Subject: Tethered tracked EOD robot with arm and console

Hello,

Our disposal teams need a small tracked robot that works at the end of a cable, because radio is often forbidden or jammed where we go. It carries an arm with a gripper and comes with an operator's console. We would take 20 complete sets a year, and can pay about 60,000 euros a set.

With its arm folded, the robot has to fit a van bay 1,200 mm long, 500 mm wide and 650 mm high. Robot and console together may weigh 65 kg at most, since two people unload them by hand. One person must be able to carry the console shut and set it up on the ground.

The arm must lift 3 kg from the floor 500 mm ahead of the tracks, and also work straight out to either side while the tracks stand still. Objects are up to 90 mm across. The operator stands at least 40 m away, often round several corners, and has to see both the surroundings and the object in the jaws, in the dark too.

The robot drives at 0.4 m/s or more and climbs ramps of 25 degrees. If the operator presses stop, or the cable is cut, everything must stop and hold where it is, on a ramp as well, without relying on software.

It works outdoors, from -10 to 40 °C, splash-proof to IP54, for two hours on a charge. Our chargers and vehicle supplies are 24 V.

Arms get damaged. We want to take the arm off and fit another at the van without opening the body.

Processes and suppliers are up to you.

Regards,
Head of equipment

## Design

The van bay fixes the width and the ramp fixes the drive, so I start with the tracks. I take 50 kg for the robot with a load in its jaws. On 25 degrees that pulls back with 50 × 9.81 × sin 25° = 207 N, and I add 45 N for rolling. At a sprocket pitch radius of 76 mm each side needs 252 / 2 × 0.076 = 9.6 N m. A bought 150 W motor with a 50:1 gearhead gives 14 N m, and at 375 degrees a second it drives 0.5 m/s.

A moulded rubber track would need its own mould, which 40 tracks a year can't repay at this price. I use a stock T10 polyurethane belt, 75 mm wide, with 27 welded cleats. It runs on a 48-tooth acetal sprocket at the rear and a smooth HDPE idler at the front, 440 mm apart. A jack screw draws the idler's axle along a slot to set the tension. Each wheel is dished, so its bearings reach into the rim: the belt's middle is only 10 mm outboard of the middle of the drive shaft's outer bearing. Between the wheels the belt slides in HDPE channels on a 5 mm bent aluminium frame. Over these guides the robot is 436 mm wide, which leaves 254 mm for the hull.

The hull could be cast or milled from a block. A casting needs a pattern for 20 pieces a year, and a block 437 mm long would mostly become chips. I bend the floor and sides from one 4 mm sheet of 5052-H32 and weld in two end walls and a rim. The deck is a 5 mm plate that seats metal to metal on the rim. A 2 mm cord in a groove 1.55 mm deep seals it, with the screws outside the seal in blind holes. The front wall is 12 mm thick, because the arm hangs on it by four M8 studs. About 60 N m over 37 mm of height, shared by two studs, is 800 N each.

**Three kilos at arm's length**

The arm has a turret, shoulder, elbow, wrist and endless roll. The upper arm is 245 mm long and the wrist stands 282 mm from the elbow. The load sits about 160 mm beyond the wrist, so it is 0.69 m from the shoulder when everything is straight. That is 3 × 9.81 × 0.69 = 20 N m from the load alone. The shoulder axis is 192 mm above the ground, so its 90 mm drum clears the deck by 4 mm as the turret turns.

For the shoulder I compare a second track gearmotor with a strain-wave set and a frameless motor. The gearmotor weighs 1.2 kg, gives 14 N m, needs another stage of nearly 4:1 and has no hole for cables. The strain-wave set, motor and brake weigh about 0.65 kg together, and the rotor is hollow. At 160:1 the gear is rated for 52 N m. I count on 50 N m, so 30 N m is left for the arm's own weight: about 7.5 kg with its centre 0.4 m out. That is tight. The elbow uses the same set, which doubles the batch of every drum, shaft and hub. Its load moment is 3 × 9.81 × 0.44 = 13 N m, against the same 50 N m, so 37 N m is left for the weight beyond it.

The turret's drive carries nothing on level ground, but on a 25 degree side slope it sees 50 × sin 25° = 21 N m. A flat 100:1 unit with a 30 W gearmotor gives 25 N m. The wrist needs 5 N m for the load and has 8, which leaves 3 N m for itself and the gripper.

The jaws are two parallelograms driven by one spindle. The slider's 750 N splits over two cranks of 16 mm against links of 38 mm, so each jaw gets 375 × 16 / 38 = 158 N before friction, at any opening. I count on 120 N. With a friction coefficient of 0.2 that holds 48 N, and the load weighs 29 N. The price is speed: at 2 mm/s the slider takes 11 seconds from open to shut. The fingers toe in by 2 degrees so that the tips meet first.

To change the arm, I could bolt the turret down and lead its cables into the hull, but then every swap opens the hull. Instead a V-band clamp with one M6 screw grips two flanges of 92 mm. Two tapered dowels line up the flanges before a blind-mate connector enters.

**Letting the cable lie still**

If the reel stays with the operator, the robot drags the cable. Fifty metres weigh 2.7 kg, about 11 N of drag on the straight, but three right-angle corners multiply that by e^(0.4 × 4.7) = 6.6. With the reel on the robot, the cable lies where it was laid. Eleven turns in eight layers at a mean diameter of 217 mm hold about 60 m, so 50 m of 7 mm cable fits.

A carriage on a stainless ball guide lays the turns. Near the core the reel makes 0.5 / (π × 0.167) = 0.95 turns a second, which asks for 6.7 mm/s; the screw drive gives 7. The cable leaves upward through a spring guide that leans back by 28 degrees, clear of the tracks. A slip ring in the core carries the signals. A zoom camera with a lamp pans and tilts on a post beside the reel, and a second camera with two lamps sits on the wrist.

**Making it, and stopping it**

At 20 sets a year nothing gets a mould or die. Flat and bent pieces are laser-cut, mostly from 5052. The arm's main pieces are milled from 6061-T6, with inside corners rounded for the cutter, and palm and fingers from 7075-T6. Hubs and shafts are turned. The camera head's cover is printed in PA12. Drives, reducers, bearings, seals, most electronics and the console's case are bought. The console's panels are laser-cut aluminium.

Cables run inside the arm. At the turret, shoulder and elbow a nylon tube, fixed to the joint's output, keeps them off the fast shaft, and small plugs part behind each joint motor. Two 24 V, 12 Ah packs slide into boxes inside the tracks; each has its own fuse and ideal diode, and either can run the robot. LiFePO4 packs of this size hold 7.5 Ah, and at -10 °C would give only 2 × 24 × 7.5 × 0.7 = 252 Wh, where two hours take up to 360. So I take Li-ion, as in the console: 28 cells of 3 Ah, seven in series and four abreast, fit the same case. The price is that they catch fire more readily if they are crushed. Before release the boxes' 2 mm covers must be proved against a fall or made stiffer, and the buyer asked whether he takes Li-ion.

The stop uses two channels on their own pairs in the tether. A break in either, or a short between them, drops a safety relay. That cuts the rail that feeds the contactor's coil and every brake coil, so the springs set the brakes. The track brakes hold 0.4 × 50 = 20 N m a side, and the shoulder's holds 0.6 × 160 = 96 N m.

Assembly starts with the hull, track drives, frames and belts. The turret drive follows, then the tray with its electronics, then the deck. Arm, reel and camera head are built on the bench and fitted from above.

**Against the brief**

- Bay: met. About 1,050 mm long with the tether's loop, 436 mm wide, 570 mm high.
- 65 kg: to be weighed. The budget is 51 kg, but the pieces add up to nearer 59 kg, or about 60 kg with the added brakes.
- Console carried by one person: budgeted at 11 kg, to be weighed. On the ground it stands on its own floor, its lid stopped at 104 degrees.
- 3 kg from the floor 500 mm ahead: the geometry reaches about 575 mm. The shoulder has little to spare, so the lift is to be tested, along with the robot's stability. First the arm's own moment must be summed from the model; over 30 N m, the arm must lose weight or get a larger shoulder gear.
- Either side: the turret turns 90 degrees each way, but the upper arm must be raised by about 10 degrees to pass over the track. Tipping is to be tested there too.
- Objects of 90 mm: met, 100 mm at the tips.
- 40 m: met, with 50 m of cable.
- Sight of surroundings and jaws, in the dark: both cameras have lamps; the view is to be tested.
- 0.4 m/s: met, 0.5 m/s.
- 25 degrees: the torque is there, even if robot and load come to 60 - 11 + 3 = 52 kg: (52 × 9.81 × sin 25° + 47) / 2 × 0.076 = 10.0 N m a side, from 14; grip and balance are to be tested.
- Stop and hold: met for tracks, 20 N m a side against 10.0, and for shoulder and elbow, 96 N m against 50. Not shown for turret and wrist: their brakes' torque must be worked out against 21 N m, and 5 N m plus the gripper's weight. The gripper's screw locks itself. Roll, pan, tilt and reel have no brake and hold only by friction in their gears, so this is partly missed. Their motors must be bought with spring-set brakes, fed from the same rail as the others; these make them longer, so camera head and reel must find the room, and the wrist must move forward, since its hood clears the forearm by only 5 mm; that loads the shoulder a little more.
- Two hours: to be tested, in mild weather and at -10 °C. The robot takes 160 W × 2 h = 320 Wh. The four added brakes take some 20 W more, so the need is 180 W × 2 h = 360 Wh. In the cold I count on 70% of what the packs hold, or 2 × 24 × 12 × 0.7 = 403 Wh. The console's battery has yet to be sized for its two hours.
- IP54 and the temperature range: to be tested.
- 24 V: met for the packs and all drives. Missed for charging from a vehicle: full packs need 7 × 4.2 = 29.4 V, so a step-up charger must be added. Whether the customer's chargers fill these packs is to be tested; two hours in the cold need them nine tenths full.
- Arm change with the hull shut: met.
- 60,000 euros: not costed; quotes and working hours must be added up before release. Stock belts, bought drives, one joint set used twice and no special tooling serve it.

**Still open**

The model that follows doesn't yet show two of these changes, and I won't release it without them:
- what holds roll, pan, tilt and reel after a stop;
- the step-up charger.

design.py (build123d, millimetres) builds the pieces and their assembly, and ends with product, the parts list, where each made piece names the folder of its shop programs. Part 1 of 6:

FILE: design.py
"""Tethered tracked robot with a five-axis arm, cable reel and camera post, and its console."""
from functools import cache
from math import asin, atan2, cos, degrees, hypot, pi, radians, sin, tan

from build123d import *


CUT, ADD = Mode.SUBTRACT, Mode.ADD
HANGING = (Align.CENTER, Align.CENTER, Align.MAX)
WAYS = {"X": Vector(1, 0, 0), "Y": Vector(0, 1, 0), "Z": Vector(0, 0, 1)}
PITCH = {2: 0.4, 2.5: 0.45, 3: 0.5, 4: 0.7, 5: 0.8, 6: 1, 8: 1.25, 12: 1.75}
TAP_DRILL = {2: 1.6, 2.5: 2.05, 3: 2.5, 4: 3.3, 5: 4.2, 6: 5, 8: 6.8}
CLEARANCE = {2: 2.4, 2.5: 2.9, 3: 3.4, 4: 4.5, 5: 5.5, 6: 6.6, 8: 9}
COUNTERBORE = {2: 4.3, 2.5: 5.2, 3: 5.9, 4: 7.6, 5: 10.2}
SOCKET_PITCH = {12: 14, 14: 16, 18: 19}  # between the flange screws, by shell
SLIP, PRESS, LEAD_IN = 0.04, 0.04, 0.5  # off a pilot, on a pressed shaft, chamfer
M7, K5 = -0.01, 0.01  # near the middle of these fits, on a bearing's housing and on its shaft
LID_T = 2.5
EDGE_BREAK = 0.5  # chamfer on cut edges of pieces too large for the tumbler
STOP_PIN_D, STOP_GROOVE, OVERRUN = 3, (3.6, 3), 3  # an end stop's pin, the width and depth of its groove, degrees past the range


def grid(us, vs):
    return [(u, v) for u in us for v in vs]


def both(v):
    return (-v, v)


def polar(r, angle, centre=(0, 0)):
    return centre[0] + r * cos(radians(angle)), centre[1] + r * sin(radians(angle))


def circle_of(d, count, start=0, centre=(0, 0)):
    return [polar(d / 2, start + k * 360 / count, centre) for k in range(count)]


def socket_screws(places, shells):
    """The screws in the square flanges of round sockets."""
    return [(x + u, y + v) for (x, y), d in zip(places, shells) for u, v in grid(*[both(SOCKET_PITCH[d] / 2)] * 2)]


# ---- Tracks. A side's frame has x outward and z from the axles.
AXLE_Z, WHEELBASE, TRACK_X = 84.5, 440, 174
BELT_W, BELT_TEETH, CLEATS, CLEAT_H, FIRST_CLEAT = 75, 136, 27, 7, 8  # T10 x 1360
SPROCKET_TEETH, SPROCKET_R, TOOTH_R, BELT_R = 48, 75.5, 73, 77.5
GAP_FLANK, GAP_FLOOR_D, GAP_AT = 25, 5, 74.3  # DIN 7721 T10 gap, form N, 6.6 wide; its floor is round
WHEEL_Z, WHEEL_WEB = (17, 77), 64  # along an axle, from the hull's side
WHEEL_SCREWS, WHEEL_SLEEVE = circle_of(38, 4, 15), 8
FRAME_Y, FRAME_H, FRAME_T, FRAME_BEND, FRAME_X = (50, 390), 68, 5, 6.5, 207
FRAME_WINDOW = (145, 60)  # behind the battery
GUIDE_X, GUIDE_LIP = (130, 218), 5.5
GUIDE_WEAR, GUIDE_TIP, GUIDE_RAMP = 2, 35, (14, 4)  # plastic over the screw heads; where the lower floor starts, and the run and rise of its ramps
GUIDE_SCREWS = grid((146, 198), [62 + 79 * k for k in range(5)])
BRACKET_X, BRACKET_Y, BRACKET_H = (132, 140), (-32, 108), 24
AXLE_BLOCK, AXLE_TRAVEL = (14, 16), 8  # the axle's milled neck, across and along the slot, and how far it draws back
BRACKET_SCREWS = [(84, -14), (84, 14), (98, 0)]
BOX_Y, BOX_X, BOX_H, BOX_T, BOX_END_T = (166, 349), 198, 52.5, 2, 10
BOX_END_Y = (BOX_Y[0] + BOX_END_T / 2, BOX_Y[1] - BOX_END_T / 2)
BOX_SCREW_Z = both(25)
BATTERY_PLUG, BATTERY_SOCKET, BATTERY_PAD = (sum(BOX_Y) / 2, 0), 16, 2
BOX_END_H = BOX_H - BOX_T - 0.3
SHELF_Z, SHELF_SCREWS = (-BOX_END_H, BOX_T - BOX_END_H), grid((146, 180), BOX_END_Y)
HOUSING_SCREWS, GEARHEAD_SCREWS = circle_of(64, 4, 45), circle_of(42, 4)
GEARHEAD_Z, MOTOR_PILOT = -12, 54
GEARHEAD_COLLAR = (20, 3)  # diameter and width; by it the gearhead's own bearings hold its shaft
DRIVE_KEY, DRIVE_KEY_Z, DRIVE_KEYWAY = 4, (4, 22), (3.5, 7.8)  # key DIN 6885 A 4 x 4 x 18; its ways' floors in the gearhead's shaft and the drive shaft, from the axis
KEYWAY_R, KEYWAY_RELIEF_D, KEYWAY_RELIEF_Z = 0.16, 16, (11, 14)  # the way's corners, and the groove in which it runs out
DRIVE_BEARINGS, IDLER_BEARINGS = (9, 31), (19, 52)

# ---- Hull, in the product's frame
HULL_X, HULL_Y, HULL_Z, PAN_T = 127, (58, 495), 40, 4
RIM_Z, RIM_W, DECK_Z = (128, 138), 16, (138, 143)
SEAL_CORD, SEAL_INSET, SEAL_R, SEAL_GROOVE = 2, 12, 10, (2.5, 1.55)
FRONT_T, REAR_T = 12, 6
DECK_SCREWS = grid((-120,), [65 + 84.6 * k for k in range(6)]) + grid((120,), (65, 139, 213, 288, 416, 488)) + grid(both(40), (65, 488))  # the left row passes the post's foot
DECK_PAD, DECK_PAD_AT = (43, 20), (-71, 253)
FOOT_T = 8
REEL_STUDS, POST_STUDS = grid((-36, 19), (315, 396)), grid((50, 98), (310, 394))
SOCKETS, SMALL_SOCKETS, SWITCH_AT = [(55, 468), (-36, 468), (-81, 468)], [(80, 470), (101, 470)], (8, 468)
SHELLS, SMALL_SHELL = (18, 18, 14), 12  # of the three large sockets, on deck and console alike
SWITCH_BUSH, SWITCH_BODY, SWITCH_POLES, BOOT_NUT_H = 12, (30, 18, 25), both(7), 5
SOCKET_SCREWS = socket_screws(SOCKETS + SMALL_SOCKETS, SHELLS + (SMALL_SHELL,) * 2)
TRAY_Z, TRAY_T, TRAY_POSTS = 52, 3, grid(both(98), (83, 272, 392))
AXIS_BOARD, AXIS_HOLES = (116, 54), grid(both(45), both(22))
POWER_BOARD, POWER_HOLES = (174, 64), grid((-82, 0, 82), both(27))
PACK_FUSES, CONTACTOR_POLES = grid((60,), both(25)), both(7)
AXIS_PLUGS = {"in": (-32, -19), "out": (-32, 19), "brushless": (0, -19), "brushed": (28, -19), "sensors": (24, 21)}
POWER_PLUGS = {"left battery": (40, -25), "right battery": (40, 25), "switch": (44, 0), "contactor": (16, 0), "tracks": (16, 24), "charger": (82, 0), "converter": (-12, -25), "hull axes": (-13, 24),
               "arm": (-30, 23), "stop": (-52, 26), "resistor": (-71, 24), "head": (-31, -25), "socket 1": (-57, -25), "socket 2": (-70, -25)}
BOARD_T, BOARD_LIFT = 1.6, 6
HULL_BOARDS, POWER_AT = [Pos(x, 200) * Rot(0, 0, 90) for x in (-48, 12)], Pos(75, 176) * Rot(0, 0, 90)
BOARD_POSTS = [tuple((b * Pos(h)).position)[:2] for b, holes in (*[(b, AXIS_HOLES) for b in HULL_BOARDS], (POWER_AT, POWER_HOLES)) for h in holes]
UNITS = {"Computer": (Pos(-52, 300), 84, 62, 34), "Tether modem": (Pos(-52, 362), 70, 44, 22), "Track driver": (Pos(48, 360), 76, 52, 26), "Contactor": (Pos(28, 294), 28, 44, 42),
         "Converter": (Pos(76, 294), 28, 54, 18), "Safety relay": (Pos(-93, 180) * Rot(0, 0, 90), 90, 22.5, 71), "Brake resistor": (Pos(-73.5, 106), 50, 16, 16)}  # place, length, width, height
UNIT_SCREWS, UNIT_EAR = [tuple((at * Pos(x, 0)).position)[:2] for at, length, _, _ in UNITS.values() for x in both(length / 2 + 4)], 3

# ---- Arm
ARM_Y, SHOULDER_Z, UPPER_ARM, FOREARM, CRANK = -3, 192, 245, 263, 102  # the shoulder's drum swings 4 over the deck
UPPER_ANGLE, FORE_ANGLE = 47, 28
TURRET_RANGE, WRIST_RANGE = 90, 90
BASE_Z, BASE_FLANGE_Y, BASE_STUDS = (64, 111), 48, grid(both(54), (73, 110))
BASE_STEPS, BASE_KEEL_X = (83, 76), 20  # a narrow keel under the base holds belt and cables
BASE_COVER_SCREWS = grid(both(16.3), (-11, 14, 40))
# The turret's reducer is a flat size 20 unit. Its z starts at its output face
TURRET_Z, TURRET_RATIO, REDUCER_D, REDUCER_Z, OUTPUT_D, OUTPUT_BORE = 115, 100, 70, (-30, -2), 50, 14
CASE_CIRCLE, TURRET_STOP_ANGLE, TURRET_STOP_D = 61, -67.5, 4
CASE_SCREWS, TURRET_OUTPUT_SCREWS, TURRET_STOP = circle_of(CASE_CIRCLE, 8), circle_of(32, 6), polar(CASE_CIRCLE / 2, TURRET_STOP_ANGLE)
TURRET_WAVE_Z, INPUT_BEARINGS, SHELF_UNDER = (-29, -21), (-35, -15.5), -36
TURRET_BELT_Z, TURRET_BELT, PULLEY_D = 74.5, 105, 18.6  # GT2, 30 teeth
TURRET_MOUNT_Z, TURRET_MOUNT_T, TURRET_MOUNT_SCREWS = 80, 3, grid(both(30), (110,))
TURRET_MOTOR_SCREWS, BELT_TAKE_UP = circle_of(34, 4, 45, (0, ARM_Y + TURRET_BELT)), (-3, 1.5)
CLAMP_Z, CLAMP_D, CLAMP_NECK, CLAMP_PILOT = 124, 92, 80, 44
CLAMP_DOWELS, DOWEL_Z, FLANGE_PILOT, BAND_KEY = [polar(31, 180), polar(31, 60)], (-7, 13), 30, (5, 44)
FLANGE_SCREWS, SOCKET_PEG, PLUG_PEG = circle_of(62, 6, 30), (0, 8.8), (0, 11.2)
# One joint set serves shoulder and elbow: a size 20 strain wave component set, between the motor's drum and a bearing housing. Its z starts at the output hub's face
OUTPUT_X, RATIO, OUTPUT_HUB_D, HOUSING_END = -6, 160, 43, -2.5
SPLINE_Z, WAVE_Z, CUP_D, CUP_ROOM, CUP_Z, CUP_BOSS_Z, CUP_BORE = (-38.5, -31), (-36.5, -26.5), 51, 54, (-38, -12.5), (-13, -9.5), 16
SPLINE_SCREWS, CUP_SCREWS, OUTPUT_SCREWS = circle_of(62, 12), circle_of(24, 8, 22.5), circle_of(32, 8)
SPLINE_SPIGOT, HOUSING_D, HOUSING_GROOVE = 3, 69.85, (67.6, -27.5, -25.5)  # the spline's h6 spigot centres the housing, which clears the ear's bore; floor and sides of its O-ring groove
LIP_SEAL, V_RING = (78, 5), (63, 76, 5.5)  # the link's seals: outside and width; shaft, pocket and its depth
SHAFT_BORE, LINER = 10.5, (8, 10)  # a still tube keeps the cables off the turning shaft
DRUM_Z, DRUM_SCREWS, DRUM_SEAT = (-37, -91), circle_of(77, 6), -56
STATOR_D, STATOR_Z, ROTOR_D, ROTOR_Z = 56, (-66, -47), 36, (-64.5, -48.5)
SHIELD_D, SHIELD_Z, SHIELD_SCREWS = 68, (-74, -68), circle_of(62, 4, 22.5)
ROTOR_BEARINGS = (-46, SHIELD_Z[1] - 5)
BRAKE_D, BRAKE_Z, BRAKE_SCREWS, ENCODER_T, STATOR_LEAD = 48, (-88, -74), circle_of(38, 3), 2, polar(26.5, 70)
LEAD_PLUG, MOTOR_PLUGS, WEDGE_PLUGS, WEDGE_BACK = (11, 4.5, 6), grid((-18.1,), both(2.6)), grid((-7, 0, 7), (71.5,)), 10  # the plugs pass liners and cable ways
CAP_D, CAP_T, CAP_SCREWS, CAP_JACKS = 84, 3, circle_of(75, 6, 30), circle_of(75, 2, 75)
EAR_X, LEFT_EAR_X, RIGHT_EAR_X, RIGHT_EAR_R = 28, 54, -43, 44
NECK_Y, FLOOR_Z, EAR_SLOPE, LEAD_Z = 21, (46, 59), 40, 52.5
EAR_WAY_X, EAR_WAY_D, LEAD_D = 46.7, 11, 9.5
TRUNNION_D, TRUNNION_X, TRUNNION_FLOOR = 50, (-2, 41), 4
JOINT_ENCODER_X, ENCODER_TAB_X, ENCODER_SCREWS = (37, 41.5), 38.5, circle_of(71.5, 2, 60)
EAR_HATCH, EAR_HATCH_SCREWS = (21, 32), grid(both(6.5), both(12.5))
ARM_X, ARM_H, HUB_R, ARM_BOSS_X = 27, 38, 43, EAR_X - 0.1
SIDE_BOX_Y, SIDE_BOX_X = (50, 195), 62
SIDE_BOX_SCREWS = grid((58, UPPER_ARM / 2, 187), both(33.5))
ARM_LEDGE_X, ARM_WAY_X = (-13, -1), (2, 15)
ARM_HATCH, ARM_HATCH_Y, ARM_HATCH_SCREWS = (42, 57), 202.5, grid(both(17.5), (22, -11)) + grid(both(10), (-24,))
ARM_PAD, ARM_PAD_Y, ARM_CLIP_SCREWS = (30, 16), (31, 214), grid(both(14.5), (150, 160, 170))
ELBOW_X, WEDGE_Y, WEDGE_Z, WEDGE_SLOPE = 40, (-51, -35), 128, 30
WEDGE_LID_SCREWS, WEDGE_FLAP_SCREWS = grid(both(35), (5, 27, 48)) + grid(both(12), (59,)), grid(both(18), (sum(WEDGE_Y) / 2,))
# Forearm and wrist: y runs back from the wrist's axis
FORE_X, FORE_Y, FORE_Z, FORE_FLANGE = 44, (78, 176), (-27, 24), (204, 212)
FORE_STUDS, FORE_PILOT = grid(both(31), both(17)), 30
FORE_LID_Y, FORE_LID_SCREWS = 104, grid((-40, 0, 40), (108, 172))
CHEEK_X, RIGHT_CHEEK_X, CHEEK_H, CHEEK_Y, CHEEK_FLOOR = (52, 72), 67, 25, 140, 58
CHEEK_SCREWS = grid((84, 131), both(11))
CHEEK_COVER_SCREWS = grid((26, 60, 94, 128), both(21)) + [(-7, 20), (-7, -20), (-21, 0), (135, 0)]
WRIST_RATIO, WRIST_BELT, WRIST_BELT_X, WRIST_MOTOR_D, WRIST_STOP_R = 100, 110, 66, 26, 19
WRIST_CASE_D, WRIST_GLAND, CHEEK_GLAND, SEAL_LAND_X = 46, (49.4, 2.3), (43.2, 49.6, 1.7), 51.4  # O-ring rooms, left and right: diameters and depth; the cheeks' lands that shut them
WRIST_MOTOR_SCREWS, CARRIER_SCREWS = circle_of(19, 2, 90, (WRIST_BELT, 0)), grid((80, 89.5), (0,))
WRIST_CASE_SCREWS, WRIST_OUTPUT_SCREWS, WRIST_OUTPUT_X = circle_of(38, 4, 45), circle_of(15, 4, 45), 33
WRIST_X, WRIST_H, WRIST_ROOM, WRIST_WALL_X, WRIST_WAY_X = 51, 26, (-42, 25, 22), 28.5, -46
HOOD_X, HOOD_Y, HOOD_SCREWS = (-50, 33), 63, grid((-45.5, 28.5), both(20))
HOOD_DOME_D, HOOD_DOME_Y = 28, 72  # over the roll motor's end
HOOD_TOP_SCREWS, HOOD_SIDE_SCREWS, WRIST_TOP_SCREWS = grid((-38, -1), (55,)), grid((40, 53), (14,)), [(46, -14), (39, 21), (46, 21)]
ROLL_MODULE, ROLL_TEETH, ROLL_GEAR_Y, PINION_Y = 0.8, (54, 18), (-14.5, -7), (-15, -6.5)
ROLL_MOTOR_X = -ROLL_MODULE * sum(ROLL_TEETH) / 2
ROLL_PLATE_Y, ROLL_PLATE_SCREWS, PINION_BEARING_Y = (-6, 3), grid((-30, 20), both(18)), (-20.5, -15.5)
SMALL_MOTOR_D, SMALL_MOTOR_L, SMALL_MOTOR_SCREWS = 22, 66, circle_of(17, 3, 180)
CAPSULE_D, CAPSULE_Y = 12.5, (40, 59.5)  # the gripper's slip ring
POD_Y, POD_TOP, POD_Z, LAMP_X, LAMP_D = (-13, 23), 60, 42, 26, 23
POD_SCREWS = grid(both(18), (18,))
# Gripper: two parallelograms, worked by cranks from one slider
PALM_Y, PALM_GAP, PALM_H, PALM_SCREWS = (-36.5, -31), 14.4, 18, grid(both(17), both(9))
PIVOT, LINK_STEP, LINK, LINK_W, LINK_T, PIN_D = (24, -52), (13, 4), 38, 8, 3, 4
CRANK_ARM, LINK_ANGLE, KNUCKLE_H, GRIP_SCREW_L = 16, -11, 11, 42
JAW_IN, JAW_T, JAW_RANGE, FINGER_L = 5, 10, (0.8, 54), 103  # the range is a root's, from the middle
TOE_IN, ROOT_RELIEF = 2, 2.5  # the tips meet first, whatever play the pins have
FINGER_SCREWS = grid((-11, -22), both(5.5))
PADS = (-46, -91)

# ---- Reel: its z runs from the stand to the robot's right
STAND_X, REEL_Y, REEL_Z = (-55, -47), 480, 338
REEL_D, REEL_T, REEL_IN, CORE_D, CORE_T, COIL_D, TETHER_D = 310, 5, (10, 88), 160, 3, 274, 7
REEL_FOOT_Y = (304, 408)
SPINDLE_SCREWS, REEL_SCREWS, REEL_MOTOR_SCREWS = circle_of(53, 4, 45), circle_of(77, 6), circle_of(26, 3)
REEL_BEARINGS, REEL_SPINDLE_Z, COUPLING_Z, REEL_LEAD = (17, 48), 60, 78, (-18.5, 0)
ROTOR_SCREW_Z, SLIP_RING_SEAT, SLIP_RING_SCREWS, ANCHOR_Z = 73.5, 64.5, circle_of(37, 2, 90), 66
REEL_MOTOR_SEAT, REEL_KEY, REEL_KEY_Z, REEL_KEYWAY = 56.8, 3, (77.5, 87.5), (2.2, 5.4)  # key DIN 6885 A 3 x 3 x 10; its ways' floors in shaft and coupling, from the axis
REEL_MOTOR_L, REEL_CUP_Z, REEL_CUP_BORE, REEL_HUB_D = 100, (-56, -12), 41, 73
LAYER_Y, LAYER_AXIS, LAYER_WALL, LAYER_X, LAYER_TOP = (656, 693), (674.5, 352), 10, (-170, -15), 381
LAYER_SCREWS, LAYER_SHORT_SCREW = [(661, 376), (688, 376), (688, 322)], [(661, 322)]  # into the hood, and into the stand
LAYER_MOTOR_SCREWS = circle_of(22, 2, 90, LAYER_AXIS)
LAYER_BOTTOM, LAYER_WAY_Y, LEAD_SCREW_L, LAYER_NUT = 300, (668, 679), 110, (11, 16)
GUIDE_AT, GUIDE_LEAN, GUIDE_LENGTH, GUIDE_D, GUIDE_WIRE = (-102, 643, 430), 28, 140, 20, 2.5
CARRIAGE_W, CARRIAGE_TAIL, GUIDE_BUSH_D, GUIDE_BUSH_Z = 30, 32, 24, (-18, -12.5, -4)  # under the socket, its floor and its top
# The carriage rides on a miniature ball guide MGN12H
RAIL_Z, RAIL_Y, RAIL, RAIL_SEAT, BLOCK, BLOCK_X = 330, LAYER_Y[1] - LAYER_WALL, (114, 12, 8), 3.5, (45.4, 27, 13), GUIDE_AT[0] - 8.5
RAIL_X, BLOCK_THREAD = (LAYER_X[0] + STAND_X[0]) / 2, 3.8
RAIL_SCREWS, BLOCK_SCREWS = [(RAIL_X + 25 * k, RAIL_Z) for k in range(-2, 3)], [(BLOCK_X + u, RAIL_Z + v) for u, v in grid(both(10), both(10))]
LAYER_RANGE = [LAYER_X[0] + CARRIAGE_TAIL - GUIDE_AT[0], STAND_X[0] - CARRIAGE_W / 2 - GUIDE_AT[0]]

# ---- Camera post and head
POST_AT, POST_D, SOCKET_Z, POST_SCREW_Z, POST_SCREW_ANGLES = (91, 343), 40, (283, 328), 305, (0, 120, 240)
HEAD_Z, HEAD_FLOOR, HEAD_W, HEAD_WALL, TILT_Z = (357, 470), 365, 78, 3, 430
SERVO_W, SERVO_L, SERVO_SCREWS, SERVO_OUT_SCREWS = 50, 30, grid(both(20.5), both(20.5)), circle_of(22, 3, 90)  # the output's screws lie between the post's
UPRIGHT_X, SERVO_NOSE, SERVO_PLUGS, SERVO_PLUG = 27, 4, grid((-19,), both(9)), (6, 11, 6)
PAN_FOOT, HEAD_SHELL, CAMERA_PLUG_X = 295, 12, 37  # the pan base's underside, the M12 connector in it, and the in-line plug in the tilt arm
PAN_RANGE, TILT_RANGE, PAN_STOP_R, TILT_STOP_X, TILT_BOSS_D = 170, 80, 21.75, 33, 34
CAMERA_AT, CAMERA_D, STRAP_Y, TILT_ARM_X, KNOB_AT = (78, 39), 44, (-41, -17), 58, (-29, 8)
HEAD_LAMP_AT, LAMP_BLOCK_Y, HEAD_PLUG_X, HEAD_PLUG_Z = (77, -2), -65, 50, -28

# ---- Console: a bought case; the lid's frame starts at its hinge
CONSOLE_AT, CONSOLE_TURN, LID_ANGLE = (650, 386), 14, 104
CASE_W, CASE_D, CASE_H, CASE_WALL, CASE_RIM, LID_H, HINGE_Y = 490, 380, 156, 5, 10, 48, 207
LATCH_X, HINGE_X, STRAP_X, SIDE_STRAP_Y, HANDLE_X, HANDLE_Z = 154, 125, 105, -8, 85, 90
GRIP_ROOM = (7, 66)  # depth and height of the recess behind the handle
PANEL_Z, PANEL_SCREW_X, PANEL_SCREW_Z, BEND_RELIEF = 119, (-200, -88, 88, 200), 104, 6
TABLET, TABLET_AT, STICKS = (258, 176), (-8, 18), [(-188, -12), (172, -12)]
TABLET_SCREWS = [(TABLET_AT[0] + u, TABLET_AT[1] + v) for u, v in grid(both(123), both(70))]
STICK_SCREWS = grid(both(18), both(18))
TOGGLES, BUTTONS, BASE_OUTLET, PORT_AT = [(-213, 138), (-163, 138)], [(-134, 126), (-102, 126)], (-4, 150), (145, 134)
CONSOLE_UNITS = {"Console battery": (Pos(-95, -125), 150, 70, 66), "Console modem": (Pos(95, -125), 70, 44, 22), "Console converter": (Pos(178, -125), 28, 54, 18)}
CONSOLE_UNIT_STUDS = [tuple((at * Pos(x, 0)).position)[:2] for at, length, _, _ in CONSOLE_UNITS.values() for x in both(length / 2 + 4)]
SIDE_PLATE, SIDE_WINDOW, SIDE_PLATE_AT, SIDE_SOCKETS = (230, 66), (204, 50), (-45, 62), (-115, -45, 35)
SIDE_PLATE_X, SIDE_FRAME_T = (CASE_W / 2 - CASE_WALL - 3, CASE_W / 2 - CASE_WALL), 4
SIDE_PLATE_SCREWS = [(SIDE_PLATE_AT[0] + u, SIDE_PLATE_AT[1] + v) for u, v in grid(both(108), both(25))]
LID_PANEL_Z, SCREEN, SCREEN_Y = 9, (330, 205), -242
LID_SIDE_SCREWS, LID_END_SCREWS = grid((230,), (-174, -58, 58, 174)), grid(both(76), (176,))  # of one half, from the lid's middle
LID_SCREWS = [(s * x, s * y - HINGE_Y) for s in (1, -1) for x, y in LID_SIDE_SCREWS + LID_END_SCREWS]
LID_BAR_W, LID_BAR_Z = 8, (LID_PANEL_Z + LID_T, LID_PANEL_Z + LID_T + 6)  # the bars that carry the lid's panel
LID_OUTLET, PEN_CLIP, LID_BUFFERS = (147, -47), (214, -275), grid(both(STRAP_X), (-31,))

# ---- Frames
TO_X, TO_FRONT, FLIP = Rot(0, 90, 0), Rot(90, 0, 0), Rot(180, 0, 0)
SIDES = [Pos(0, 0, AXLE_Z), Pos(0, 0, AXLE_Z) * Rot(0, 180, 0)]
BOXES = [SIDES[0], Pos(0, sum(BOX_Y), AXLE_Z) * Rot(0, 0, 180)]
FRONT_AXLES = [s * Pos(HULL_X, 0, 0) * TO_X for s in SIDES]
REAR_AXLES = [s * Pos(HULL_X, WHEELBASE, 0) * TO_X for s in SIDES]
TURRET = Pos(0, ARM_Y, TURRET_Z)
SHOULDER = Pos(0, ARM_Y, SHOULDER_Z)
UPPER = SHOULDER * Rot(UPPER_ANGLE, 0, 0)
HUBS = [Pos(), Pos(0, UPPER_ARM, 0) * FLIP]
ELBOW = UPPER * Pos(0, UPPER_ARM, 0) * Rot(FORE_ANGLE - UPPER_ANGLE, 0, 0)
FORE = ELBOW * Pos(0, -FOREARM, CRANK)
JOINT = Pos(OUTPUT_X, 0, 0) * TO_X
WEDGE = Pos(0, WEDGE_Y[1], WEDGE_Z) * Rot(-WEDGE_SLOPE, 0, 0)
HATCH = Pos(LEFT_EAR_X, 0, -CAP_D / 2) * Rot(0, 90 + EAR_SLOPE, 0) * Pos(EAR_HATCH[0] / 2 + 0.3, 0, 0)
REEL = Pos(STAND_X[0], REEL_Y, REEL_Z) * Rot(0, -90, 0)
GUIDE = Pos(GUIDE_AT) * Rot(-GUIDE_LEAN, 0, 0)
HEAD = Pos(*POST_AT, 0)
TILT = HEAD * Pos(0, 0, TILT_Z)
PAN_SERVO, TILT_SERVO = Pos(0, 0, HEAD_FLOOR) * FLIP, Pos(UPRIGHT_X, 0, TILT_Z) * TO_X
CONSOLE = Pos(*CONSOLE_AT, 0) * Rot(0, 0, CONSOLE_TURN)
LID = CONSOLE * Pos(0, HINGE_Y, CASE_H) * Rot(-LID_ANGLE, 0, 0)
KNUCKLE = (PIVOT[0] + LINK * sin(radians(LINK_ANGLE)), PIVOT[1] - LINK * cos(radians(LINK_ANGLE)))
CRANK_END, CRANK_PIN = (-CRANK_ARM, 0), polar(CRANK_ARM, 180 + LINK_ANGLE, PIVOT)
TOE = Rot(0, 0, -TOE_IN)


# ---- Sketches and features. Across X a point is (y, z), across Y (x, z), across Z (x, y).
def point(axis, level, u, v):
    return {"X": (level, u, v), "Y": (u, level, v), "Z": (u, v, level)}[axis]


def on(way, level, points, frame=Pos()):
    """Places on a face that looks toward way ("+X", "-Z", ...); their z points out of it."""
    normal = WAYS[way[1]] * (1 if way[0] == "+" else -1)
    return [frame * Plane(point(way[1], level, *p), z_dir=normal).location for p in points]


def outline(*corners):
    """A polygon; a third number rounds that corner."""
    with BuildSketch() as sketch:
        Polygon(*[c[:2] for c in corners], align=None)
        for c in corners:
            if len(c) > 2:
                fillet(sketch.vertices().sort_by_distance((*c[:2], 0))[0], c[2])
    return sketch.sketch


def mirrored(*corners):
    """A polygon from its half at positive u."""
    return outline(*corners, *[(-c[0], *c[1:]) for c in reversed(corners) if c[0]])


def mirrored_v(*corners):
    """A polygon from its half at positive v."""
    return outline(*corners, *[(c[0], -c[1], *c[2:]) for c in reversed(corners) if c[1]])


def rect(us, vs, r=0):
    with BuildSketch() as sketch:
        with Locations((sum(us) / 2, sum(vs) / 2)):
            size = abs(us[1] - us[0]), abs(vs[1] - vs[0])
            RectangleRounded(*size, r) if r else Rectangle(*size)
    return sketch.sketch


def centred(size, at=(0, 0), r=0):
    return rect([at[0] + s for s in both(size[0] / 2)], [at[1] + s for s in both(size[1] / 2)], r)


def discs(d, points=((0, 0),)):
    with BuildSketch() as sketch:
        with Locations(*points):
            Circle(d / 2)
    return sketch.sketch


def slot(a, b, width):
    with BuildSketch() as sketch:
        with Locations(((a[0] + b[0]) / 2, (a[1] + b[1]) / 2)):
            SlotCenterToCenter(hypot(b[0] - a[0], b[1] - a[1]), width, rotation=degrees(atan2(b[1] - a[1], b[0] - a[0])))
    return sketch.sketch


def merged(*shapes, less=(), r=0, where=lambda v: True):
    """Sketches joined and cut, with the chosen corners rounded."""
    with BuildSketch() as sketch:
        for shape in shapes:
            add(shape)
        for shape in less:
            add(shape, mode=CUT)
        if r:
            fillet(sketch.vertices().filter_by(where), r)
    return sketch.sketch


def sector(r, middle, half):
    return outline((0, 0), *[polar(2 * r, middle + half * k / 3) for k in range(-3, 4)])


def stop_groove(r, middle, swing, pin=STOP_PIN_D, width=STOP_GROOVE[0]):
    """An arc in which a pin can swing so far each way."""
    half = swing - degrees((width - pin) / 2 / r)
    arc = merged(discs(2 * r + width), less=[discs(2 * r - width), sector(r + width, middle + 180, 180 - half)])
    return merged(arc, discs(width, [polar(r, middle + a) for a in both(half)]))


def prism(axis, span, sketch, mode=ADD, frame=Pos()):
    """Extrudes a sketch along an axis, between the two levels of span."""
    low, high = sorted(span)
    plane = {"X": Plane.YZ.offset(low), "Y": Plane.XZ.offset(-high), "Z": Plane.XY.offset(low)}[axis]
    place = frame * plane.location
    extrude(sketch.moved(place), amount=high - low, dir=Plane(place).z_dir, mode=mode)


def turned(*profile, mode=ADD, frame=Pos()):
    """Revolves (diameter, z) corners about z; a third number chamfers that corner."""
    corners = []
    for k, corner in enumerate(profile):
        here = Vector(corner[0] / 2, corner[1])
        sides = [Vector(c[0] / 2, c[1]) for c in (profile[k - 1], profile[(k + 1) % len(profile)])]
        corners += [here + (s - here).normalized() * corner[2] for s in sides] if len(corner) > 2 else [here]
    section = outline(*[(c.X, c.Y) for c in corners]).moved(frame * Plane.XZ.location)
    revolve(section, Axis(frame.position, Plane(frame).z_dir), mode=mode)


def drilled(places, d, depth):
    with Locations(*places):
        Cylinder(d / 2, depth, align=HANGING, mode=CUT)


def flared(places, d, mouth):
    with Locations(*places):
        Cone(d / 2, mouth / 2, (mouth - d) / 2, align=HANGING, mode=CUT)


def seat(places, d, depth):
    """A bore with a lead-in."""
    drilled(places, d, depth)
    flared(places, d, d + 2 * LEAD_IN)


def cleared(places, m, depth, head=0):
    drilled(places, CLEARANCE[m], depth)
    if head:
        drilled(places, COUNTERBORE[m], head)


def countersunk(places, m, depth, below=0):
    """below: how far the head lies under the face."""
    drilled(places, CLEARANCE[m], depth)
    flared(places, CLEARANCE[m], 2.24 * m + 2 * below)


def tapped(places, m, depth, through=False):
    drilled(places, m, depth)
    if not through:
        drilled(places, TAP_DRILL[m], depth + 2 * PITCH[m])


def sunk_tapped(places, m, depth, through=False):
    tapped(places, m, depth, through)
    flared(places, m, 2.24 * m)


def rims(piece, axis):
    """The outer edges of a piece's first and last face along an axis."""
    faces = piece.faces().filter_by(axis).sort_by(axis)
    return faces[0].outer_wire().edges() + faces[-1].outer_wire().edges()


def make_ring(bore, outside, span):
    with BuildPart() as ring:
        prism("Z", span, merged(discs(outside), less=[discs(bore)] if bore else []))
    return ring.part


def make_round(*profile):
    with BuildPart() as piece:
        turned(*profile)
    return piece.part


def make_lid(shape, screws, m=2.5, thickness=LID_T):
    with BuildPart() as lid:
        prism("Z", (0, thickness), shape)
        countersunk(on("+Z", thickness, screws), m, thickness)
    return lid.part


# ---- Standard parts
def hexagon(across):
    return outline(*circle_of(across / cos(pi / 6), 6))


@cache
def make_screw(kind, m, length):
    """ISO 4762 cap, ISO 10642 countersunk, ISO 7380 button or ISO 7045 pan head screw."""
    head, key = {2: (3.8, 1.5), 2.5: (4.5, 2), 3: (5.5, 2.5), 4: (7, 3), 5: (8.5, 4), 6: (10, 5)}[m]
    tip = [(m, -length, 0.6 * PITCH[m]), (0, -length)]
    with BuildPart() as screw:
        if kind == "ISO4762":
            turned((0, m), (head, m, m / 10), (head, 0), (m, 0), *tip)
            prism("Z", (0.45 * m, m), hexagon(key), CUT)
        elif kind == "ISO10642":
            turned((0, 0), (2.24 * m, 0), (m, -0.62 * m), *tip)
            prism("Z", (-0.44 * m, 0), hexagon(0.62 * m), CUT)
        elif kind == "ISO7380":
            turned((0, 0.55 * m), (0.8 * m, 0.55 * m), (1.7 * m, 0.22 * m), (1.9 * m, 0.08 * m), (1.9 * m, 0), (m, 0), *tip)
            prism("Z", (0.2 * m, m), hexagon(0.62 * m), CUT)
        else:
            pan, high = {2.5: (5, 2.1), 3: (5.6, 2.4), 4: (8, 3.1), 5: (9.5, 3.7)}[m]
            turned((0, high), (0.6 * pan, high), (pan, 0.45 * high), (pan, 0), (m, 0), *tip)
            prism("Z", (0.45 * high, high), merged(centred((0.9 * m, 0.2 * m)), centred((0.2 * m, 0.9 * m))), CUT)
    return screw.part


def cap(m, length):
    return make_screw("ISO4762", m, length)


def sunk(m, length):
    return make_screw("ISO10642", m, length)


def pan(m, length):
    return make_screw("ISO7045", m, length)


def make_nut(m, across, height, lock=0):
    """lock: the height over its nylon insert."""
    with BuildPart() as nut:
        prism("Z", (0, height), merged(hexagon(across), less=[discs(m)]))
        if lock:
            turned((m, height), (0.94 * across, height), (0.8 * across, lock), (m, lock))
    return nut.part


def make_dome_nut(m, across):
    dome = 0.95 * across / 2
    with BuildPart() as nut:
        prism("Z", (0, 0.8 * m), hexagon(across))
        revolve(outline((0, 0), (dome, 0), (dome, 2 * m, dome - 0.3), (0, 2 * m)).moved(Plane.XZ.location), Axis.Z)
        drilled(on("-Z", 0, [(0, 0)]), m, 1.2 * m)
    return nut.part


def make_bearing(bore, outside, width):
    """Inner and outer ring, with balls and seals counted to the outer."""
    split = bore + 0.32 * (outside - bore)
    shield = outside - 0.32 * (outside - bore)
    return (make_ring(bore, split, (0, width)),
            make_round((outside, 0), (outside, width), (shield, width), (shield, width - 0.3), (split + 0.1, width - 0.3), (split + 0.1, 0.3), (shield, 0.3), (shield, 0)))


def make_circlip(groove, outside, thickness, lug):
    """DIN 471; lug: the height of its eyes over the groove."""
    with BuildPart() as clip:
        prism("Z", (0, thickness), merged(discs(outside), discs(lug, [polar((groove + lug) / 2, a) for a in both(degrees(1.4 * lug / groove))]), less=[discs(groove), rect((0, outside), both(1.5))]))
    return clip.part


def make_dowel(d, length):
    return make_round((0, 0), (d, 0, d / 10), (d, length, d / 10), (0, length))


def make_o_ring(bore, cord):
    with BuildPart() as ring:
        Torus((bore + cord) / 2, cord / 2)
    return ring.part


def make_pulley(bore):
    """GT2, 30 teeth, drawn at the tips; the belt's middle is at z = 0."""
    return make_round((bore, -4), (22, -4), (22, -3.3), (PULLEY_D, -3.3), (PULLEY_D, 3.3), (22, 3.3), (22, 4), (bore, 4))


def set_screw_at(r, z=0):
    return on("+X", r, [(0, z)])


def with_set_screw(hub, r, z=0):
    """The hub with an M3 hole toward +x."""
    with BuildPart() as piece:
        add(hub)
        drilled(set_screw_at(r, z), 3, r)
    return piece.part


def with_flat(shaft, r, span):
    """The shaft with a flat toward +x, for a set screw."""
    with BuildPart() as piece:
        add(shaft)
        prism("Z", span, rect((r, 2 * r), both(r)), CUT)
    return piece.part


def make_set_screw(length):
    with BuildPart() as screw:
        turned((0, 0), (3, 0), (3, -length, 0.35), (0, -length))
        prism("Z", (-min(2, 0.4 * length), 0), hexagon(1.5), CUT)
    return screw.part


def make_small_belt(centres):
    with BuildPart() as belt:
        prism("Z", both(3), merged(slot((0, 0), (0, centres), PULLEY_D + 2.4), less=[slot((0, 0), (0, centres), PULLEY_D)]))
    return belt.part


def make_gearmotor(steps, screws, m, depth, shaft, collar=None):
    """The case of a gearmotor: (diameter, z) steps from its pilot back; the mounting face is z = 0."""
    with BuildPart() as case:
        turned((0, -6), (shaft + 0.1, -6), (shaft + 0.1, steps[0][1]), *steps, (0, steps[-1][1]))
        drilled(on("+Z", 0, screws), m, depth)
        if collar:
            drilled(on("-Z", -6, [(0, 0)]), *[size + 0.1 for size in collar])
    return case.part


def make_unit(length, width, height):
    """A boxed electronic unit with a fixing ear at each end."""
    with BuildPart() as unit:
        prism("Z", (0, height), centred((length, width), r=2))
        prism("Z", (0, UNIT_EAR), centred((length + 16, 16), r=2))
        cleared(on("+Z", UNIT_EAR, grid(both(length / 2 + 4), (0,))), 3, UNIT_EAR)
    return unit.part


# ---- Hull: a bent pan with two end walls and a rim, TIG welded
def side_holes():
    """Holes that the hull's side and the track frame share, as (diameter, points)."""
    return [(CLEARANCE[6], BRACKET_SCREWS), (CLEARANCE[5], grid(BOX_END_Y, BOX_SCREW_Z))]


def make_hull_pan():
    inner = HULL_X - PAN_T
    with BuildPart() as tub:
        prism("Y", HULL_Y, mirrored((0, HULL_Z), (HULL_X, HULL_Z, 2 * PAN_T + 1), (HULL_X, RIM_Z[0]), (inner, RIM_Z[0]),
                                    (inner, HULL_Z + PAN_T, PAN_T + 1), (0, HULL_Z + PAN_T)))
        chamfer(rims(tub, Axis.Y), EDGE_BREAK)
        axle = [(CLEARANCE[5], [(WHEELBASE + u, v) for u, v in HOUSING_SCREWS]), (MOTOR_PILOT + 0.5, [(WHEELBASE, 0)]), (BATTERY_SOCKET + 0.5, [BATTERY_PLUG])]
        for d, points in side_holes() + axle:
            drilled(on("+X", HULL_X, points, SIDES[0]), d, 2 * HULL_X)
        drilled(on("-Z", HULL_Z, TRAY_POSTS), 7.1, PAN_T)
    return tub.part


def wall_outline():
    inner = HULL_X - PAN_T
    return mirrored((inner, HULL_Z + PAN_T, PAN_T + 1), (inner, RIM_Z[0]))


def make_front_wall():
    with BuildPart() as wall:
        prism("Y", (HULL_Y[0], HULL_Y[0] + FRONT_T), merged(wall_outline(), less=[rect(both(14), (BASE_Z[0], TURRET_Z + SHELF_UNDER), 3)]))
        tapped(on("-Y", HULL_Y[0], BASE_STUDS), 8, FRONT_T, through=True)
        tapped(on("-Y", HULL_Y[0], TURRET_MOUNT_SCREWS), 4, FRONT_T, through=True)
    return wall.part


VENT_AT = (0, 100)


def make_rear_wall():
    with BuildPart() as wall:
        prism("Y", (HULL_Y[1] - REAR_T, HULL_Y[1]), wall_outline())
        tapped(on("+Y", HULL_Y[1], [VENT_AT]), 8, REAR_T, through=True)
    return wall.part


def inside_rim(inset):
    return rect(both(HULL_X - inset), (HULL_Y[0] + inset, HULL_Y[1] - inset), SEAL_R + SEAL_INSET - inset)


def make_hull_rim():
    """The deck seats on it metal to metal; the screws end in blind holes outside the seal."""
    top, (width, depth) = RIM_Z[1], SEAL_GROOVE
    with BuildPart() as rim:
        prism("Z", RIM_Z, merged(rect(both(HULL_X), HULL_Y, 2), less=[inside_rim(RIM_W)]))
        prism("Z", (top - depth, top), merged(inside_rim(SEAL_INSET - width / 2), less=[inside_rim(SEAL_INSET + width / 2)]), CUT)
        tapped(on("+Z", top, DECK_SCREWS), 4, 6.5)
    return rim.part


def make_deck_seal():
    path = inside_rim(SEAL_INSET).wire().moved(Pos(0, 0, RIM_Z[1] - SEAL_GROOVE[1] + SEAL_CORD / 2))
    with BuildPart() as seal:
        with BuildSketch(Plane(path @ 0, z_dir=path % 0)):
            Circle(SEAL_CORD / 2)
        sweep(path=path)
    return seal.part


def make_deck():
    top, thick = DECK_Z[1], DECK_Z[1] - DECK_Z[0]
    with BuildPart() as deck:
        prism("Z", DECK_Z, rect(both(HULL_X), HULL_Y, 2))
        chamfer(deck.faces().sort_by(Axis.Z)[-1].edges(), EDGE_BREAK)
        countersunk(on("+Z", top, DECK_SCREWS), 4, thick)
        drilled(on("+Z", top, REEL_STUDS + POST_STUDS), 6, thick)
        for at, d in [*zip(SOCKETS, SHELLS), *grid(SMALL_SOCKETS, (SMALL_SHELL,)), (POST_AT, 18), (SWITCH_AT, SWITCH_BUSH)]:
            drilled(on("+Z", top, [at]), d + 0.3, thick)
        tapped(on("+Z", top, SOCKET_SCREWS), 2.5, thick, through=True)
    return deck.part


def make_socket(d):
    """Round socket with a square flange; its seat is z = 0."""
    with BuildPart() as socket:
        turned((0, -12), (d, -12), (d, 2), (d - 1.5, 2), (d - 1.5, 6), (d, 6), (d, 14), (d - 3, 14), (d - 3, 6), (0, 6))
        prism("Z", (0, 2), centred([SOCKET_PITCH[d] + 6] * 2, r=2))
        cleared(on("+Z", 2, socket_screws([(0, 0)], [d])), 2.5, 2)
    return socket.part


def make_toggle(thread, panel):
    """Toggle switch with a rubber boot; the panel's face is z = 0."""
    return make_round((0, -panel - 14), (thread, -panel - 14), (thread, 0), (19, 0), (19, 4, 1), (12, 5), (8, 10), (6, 20), (7, 24, 2), (0, 24))


SWITCH_POLE_Z = DECK_Z[0] - SWITCH_BODY[2] - 3


def make_main_switch():
    """It comes from under the deck; each pole has a screw terminal."""
    (under, top), pole = DECK_Z, SWITCH_POLE_Z
    with BuildPart() as switch:
        prism("Z", (under - SWITCH_BODY[2], under), centred(SWITCH_BODY, r=1))
        turned((0, under), (SWITCH_BUSH, under), (SWITCH_BUSH, top + 4, LEAD_IN), (3.8, top + 4), (3.8, top + 21.5, 1), (0, top + 21.5))
        prism("Z", (pole - 3, pole + 3), merged(*[centred((9, 12), (x, 0)) for x in SWITCH_POLES]))
        prism("Z", (pole - 5.5, pole - 3), discs(7, grid(SWITCH_POLES, (0,))))
    return switch.part


def make_boot_nut():
    """It clamps the switch to the deck."""
    return make_round((SWITCH_BUSH, 0), (19, 0), (19, BOOT_NUT_H, 1), (SWITCH_BUSH, BOOT_NUT_H))


def make_switch_boot():
    """The lever is thrown through it."""
    return make_round((4, BOOT_NUT_H), (17, BOOT_NUT_H), (12, 6.5), (8, 10), (6, 20), (7, 24, 1.5), (0, 24), (0, 22), (4, 22))


def make_tray():
    """Its two arms pass the turret's motor. It is also the brake resistor's heat sink."""
    top = TRAY_Z + TRAY_T
    with BuildPart() as tray:
        prism("Z", (TRAY_Z, top), mirrored((40, 134, 4), (40, 77, 4), (107, 77, 4), (107, 400, 6)))
        for at, size in [*grid(HULL_BOARDS, [(104, 34)]), *grid([POWER_AT * Pos(u, 0) for u in both(41)], [(72, 42)]), (UNITS["Computer"][0], (68, 44)), (UNITS["Tether modem"][0], (56, 30))]:
            prism("Z", (TRAY_Z, top), centred(size, r=6), CUT, at)  # windows for air, and to save mass
        cleared(on("+Z", top, TRAY_POSTS), 4, TRAY_T)
        tapped(on("+Z", top, BOARD_POSTS + UNIT_SCREWS), 3, TRAY_T, through=True)
    return tray.part


def make_board(size, holes):
    with BuildPart() as board:
        prism("Z", (0, BOARD_T), merged(centred(size, r=3), less=[discs(3.2, holes)]))
    return board.part


def make_axis_board():
    return make_board(AXIS_BOARD, AXIS_HOLES)


def make_power_board():
    """With the holes for the contactor's leads and for the pegs of the packs' fuse holders."""
    x, y = POWER_PLUGS["contactor"]
    with BuildPart() as board:
        add(make_board(POWER_BOARD, POWER_HOLES))
        drilled(on("+Z", BOARD_T, [(x + pole, y) for pole in CONTACTOR_POLES]), 4.4, BOARD_T)
        drilled(on("+Z", BOARD_T, PACK_FUSES), 2.4, BOARD_T)
    return board.part


# ---- Tracks
def make_track_frame():
    web = HULL_X + FRAME_T
    with BuildPart() as frame:
        prism("Y", FRAME_Y, mirrored_v((HULL_X, FRAME_H, FRAME_BEND + FRAME_T), (FRAME_X, FRAME_H), (FRAME_X, FRAME_H - FRAME_T), (web, FRAME_H - FRAME_T, FRAME_BEND)))
        chamfer(rims(frame, Axis.Y) + frame.edges().filter_by(Axis.Y).group_by(Axis.X)[-1], EDGE_BREAK)
        prism("X", (HULL_X, web), centred(FRAME_WINDOW, BATTERY_PLUG, 10), CUT)
        for d, points in side_holes():
            drilled(on("-X", HULL_X, points), d, FRAME_T)
        for way, level in (("+Z", FRAME_H), ("-Z", -FRAME_H)):
            tapped(on(way, level, GUIDE_SCREWS), 3, FRAME_T, through=True)
    return frame.part


def guide_channel(floor, lip):
    """A channel that backs the belt and holds it sideways."""
    prism("Z", (FRAME_H, TOOTH_R), floor)
    for edge, way in zip(GUIDE_X, (1, -1)):
        prism("X", (edge, edge + way * GUIDE_LIP), lip)
    countersunk(on("+Z", TOOTH_R, GUIDE_SCREWS), 3, TOOTH_R - FRAME_H, below=GUIDE_WEAR)

def make_upper_guide():
    tip, ramp, top = 13, 35, 84
    with BuildPart() as guide:
        guide_channel(rect(GUIDE_X, (ramp + 1, WHEELBASE - ramp - 1)),
                      outline((tip, FRAME_H), (WHEELBASE - tip, FRAME_H), (WHEELBASE - tip, TOOTH_R + 2), (WHEELBASE - ramp, top), (ramp, top), (tip, TOOTH_R + 2)))
    return guide.part


GUIDE_WAY = (GUIDE_X[0] + GUIDE_LIP, GUIDE_X[1] - GUIDE_LIP)


def make_lower_guide():
    """Its floor runs on toward each wheel as a ramp, on which the belt's teeth ride up."""
    span, tips, (run, rise) = (45, WHEELBASE - 45), (GUIDE_TIP, WHEELBASE - GUIDE_TIP), GUIDE_RAMP
    floor = merged(rect(GUIDE_X, span), rect(GUIDE_WAY, tips), r=3, where=lambda v: round(v.Y) in span and round(v.X) not in GUIDE_X)
    with BuildPart() as guide:
        guide_channel(floor, rect(span, (FRAME_H, 79)))
        for tip, way in zip(tips, (1, -1)):
            prism("X", GUIDE_WAY, outline((tip, TOOTH_R - rise), (tip + way * run, TOOTH_R), (tip, TOOTH_R)), CUT)
    return guide.part


def along_belt(run, r):
    """The place at a run along the pitch line from the top of the idler, with its y outward, at radius r."""
    half = 5 * SPROCKET_TEETH
    run %= 2 * (WHEELBASE + half)
    if run < WHEELBASE:
        return Pos(run, r)
    if run < WHEELBASE + half:
        return Pos(WHEELBASE, 0) * Rot(0, 0, -180 * (run - WHEELBASE) / half) * Pos(0, r)
    return Pos(WHEELBASE, 0) * Rot(0, 0, 180) * along_belt(run - WHEELBASE - half, r)


def make_track_belt():
    tooth = [(-2.6, 0), (-1.5, TOOTH_R - SPROCKET_R), (1.5, TOOTH_R - SPROCKET_R), (2.6, 0)]
    cleat = mirrored((5, -0.5), (3.5, CLEAT_H, 2))
    back = slot((0, 0), (WHEELBASE, 0), 2 * BELT_R) + [cleat.moved(along_belt(FIRST_CLEAT + k * 10 * BELT_TEETH / CLEATS, BELT_R)) for k in range(CLEATS)]
    teeth = Wire.make_polygon([(along_belt(10 * k, SPROCKET_R) * Pos(corner)).position for k in range(BELT_TEETH) for corner in tooth])
    with BuildPart() as belt:
        prism("X", both(BELT_W / 2), Face(back.face().outer_wire(), [teeth]))
    return belt.part


def make_sprocket():
    inner, outer = WHEEL_Z
    foot = polar(GAP_FLOOR_D / 2, 90 + GAP_FLANK, (GAP_AT, 0))
    gap = merged(discs(GAP_FLOOR_D, [(GAP_AT, 0)]), mirrored_v(foot, polar(GAP_FLOOR_D, GAP_FLANK, foot)))
    with BuildPart() as wheel:
        turned((20, WHEEL_WEB, LEAD_IN), (126, WHEEL_WEB), (126, inner, 1), (2 * SPROCKET_R, inner), (2 * SPROCKET_R, outer), (80, outer), (80, outer - 3), (0, outer - 3), (0, WHEEL_WEB + 4), (20, WHEEL_WEB + 4))
        drilled(on("+Z", outer - 3, WHEEL_SCREWS), WHEEL_SLEEVE + 0.1, outer - 3 - WHEEL_WEB)
        with BuildSketch(Plane.XY.offset(inner)):
            with PolarLocations(0, SPROCKET_TEETH):
                add(gap)
        extrude(amount=outer - inner, mode=CUT)
    return wheel.part


def make_idler():
    inner, outer = WHEEL_Z
    with BuildPart() as wheel:
        turned((0, WHEEL_WEB), (48, WHEEL_WEB), (48, inner, 1), (2 * TOOTH_R, inner, 1), (2 * TOOTH_R, outer, 1), (52, outer), (52, outer - 3), (0, outer - 3))
        drilled(on("+Z", outer - 3, WHEEL_SCREWS), WHEEL_SLEEVE + 0.1, outer - 3 - WHEEL_WEB)
    return wheel.part


def make_idler_hub():
    (near, far), bore = IDLER_BEARINGS, 28 + M7
    with BuildPart() as hub:
        turned((bore, near - 1, LEAD_IN), (48 - SLIP, near - 1, LEAD_IN), (48 - SLIP, WHEEL_WEB, 1), (bore, WHEEL_WEB, LEAD_IN), (bore, far), (25, far), (25, near + 7), (bore, near + 7))
        tapped(on("+Z", WHEEL_WEB, WHEEL_SCREWS), 5, 12)
    return hub.part


JACK_Z, AXLE_COLLAR_D, AXLE_NECK_Z = sum(BRACKET_X) / 2 - HULL_X, 24, (FRAME_T + 0.2, BRACKET_X[1] - HULL_X)


def make_idler_axle():
    """Its flat neck slides in the bracket's slot, and holds it against the nut's torque."""
    near, far = IDLER_BEARINGS
    neck, land = AXLE_NECK_Z[0], 15 + K5
    with BuildPart() as axle:
        turned((0, FRAME_T - 19), (12, FRAME_T - 19, 1.2), (12, FRAME_T - 3.5), (9.4, FRAME_T - 3.5), (9.4, neck), (AXLE_COLLAR_D, neck), (AXLE_COLLAR_D, 16, LEAD_IN), (18, 16), (18, near), (land, near),
               (land, far + 7), (14.3, far + 7), (14.3, far + 8.1), (land, far + 8.1), (land, far + 10, LEAD_IN), (0, far + 10))
        prism("Z", AXLE_NECK_Z, merged(discs(30), less=[centred(AXLE_BLOCK, r=1)]), CUT)
        tapped(on("-Y", -AXLE_BLOCK[1] / 2, [(0, JACK_Z)]), 4, AXLE_BLOCK[1], through=True)
    return axle.part


def make_idler_bracket():
    nose, tail = BRACKET_Y
    with BuildPart() as bracket:
        prism("X", BRACKET_X, merged(mirrored_v((nose, BRACKET_H - 10), (nose + 10, BRACKET_H), (tail, BRACKET_H, 3)), less=[rect((nose + 10, AXLE_BLOCK[1] / 2 + AXLE_TRAVEL + 1), both(AXLE_BLOCK[0] / 2 + 0.15), 2)]))
        tapped(on("+X", BRACKET_X[1], BRACKET_SCREWS), 6, BRACKET_X[1] - BRACKET_X[0], through=True)
        cleared(on("-Y", nose, [(sum(BRACKET_X) / 2, 0)]), 4, 10)
    return bracket.part


def make_drive_housing():
    (near, far), bore = DRIVE_BEARINGS, 42 + M7
    with BuildPart() as housing:
        turned((MOTOR_PILOT, 0, LEAD_IN), (76, 0, LEAD_IN), (76, 8, LEAD_IN), (52, 8), (52, 51, LEAD_IN), (bore, 51, 1), (bore, far), (37, far), (37, near + 12), (bore, near + 12), (bore, 2.5, LEAD_IN), (MOTOR_PILOT, 2.5))
        cleared(on("+Z", 8, HOUSING_SCREWS), 5, 8)
    return housing.part


def make_motor_plate():
    with BuildPart() as plate:
        turned((28, GEARHEAD_Z, LEAD_IN), (74, GEARHEAD_Z, LEAD_IN), (74, -PAN_T, 1), (MOTOR_PILOT - SLIP, -PAN_T), (MOTOR_PILOT - SLIP, 2, LEAD_IN), (28, 2))
        countersunk(on("+Z", 2, GEARHEAD_SCREWS), 4, 2 - GEARHEAD_Z)
        tapped(on("-Z", GEARHEAD_Z, HOUSING_SCREWS), 5, -PAN_T - GEARHEAD_Z, through=True)
    return plate.part


def make_drive_shaft():
    (near, far), land, (low, high) = DRIVE_BEARINGS, 20 + K5, KEYWAY_RELIEF_Z
    with BuildPart() as shaft:
        turned((12, -8, LEAD_IN), (land, -8, LEAD_IN), (land, near - 1.3), (19, near - 1.3), (19, near), (land, near), (land, far + 12), (25, far + 12, 0.3), (25, 54), (52, 54, LEAD_IN),
               (52, WHEEL_WEB, LEAD_IN), (20 - SLIP, WHEEL_WEB), (20 - SLIP, WHEEL_WEB + 3, LEAD_IN), (0, WHEEL_WEB + 3),
               (0, high + 1), (12, high + 1), (12, high), (KEYWAY_RELIEF_D, high), (KEYWAY_RELIEF_D, low), (12, low))
        prism("Z", (GEARHEAD_Z, low), rect((0, DRIVE_KEYWAY[1]), both(DRIVE_KEY / 2), KEYWAY_R), CUT)  # for the gearhead's key; the wall stays shut over it
        tapped(on("+Z", WHEEL_WEB, WHEEL_SCREWS), 5, 10, through=True)
    return shaft.part


def make_track_motor_shaft():
    low, high = DRIVE_KEY_Z
    with BuildPart() as shaft:
        prism("Z", (-6, 23), discs(12 - SLIP / 2))
        prism("Z", (-6, GEARHEAD_COLLAR[1] - 6), discs(GEARHEAD_COLLAR[0]))
        prism("X", (0, DRIVE_KEYWAY[0] + DRIVE_KEY), slot((0, low + DRIVE_KEY / 2), (0, high - DRIVE_KEY / 2), DRIVE_KEY - SLIP / 2))
    return shaft.part
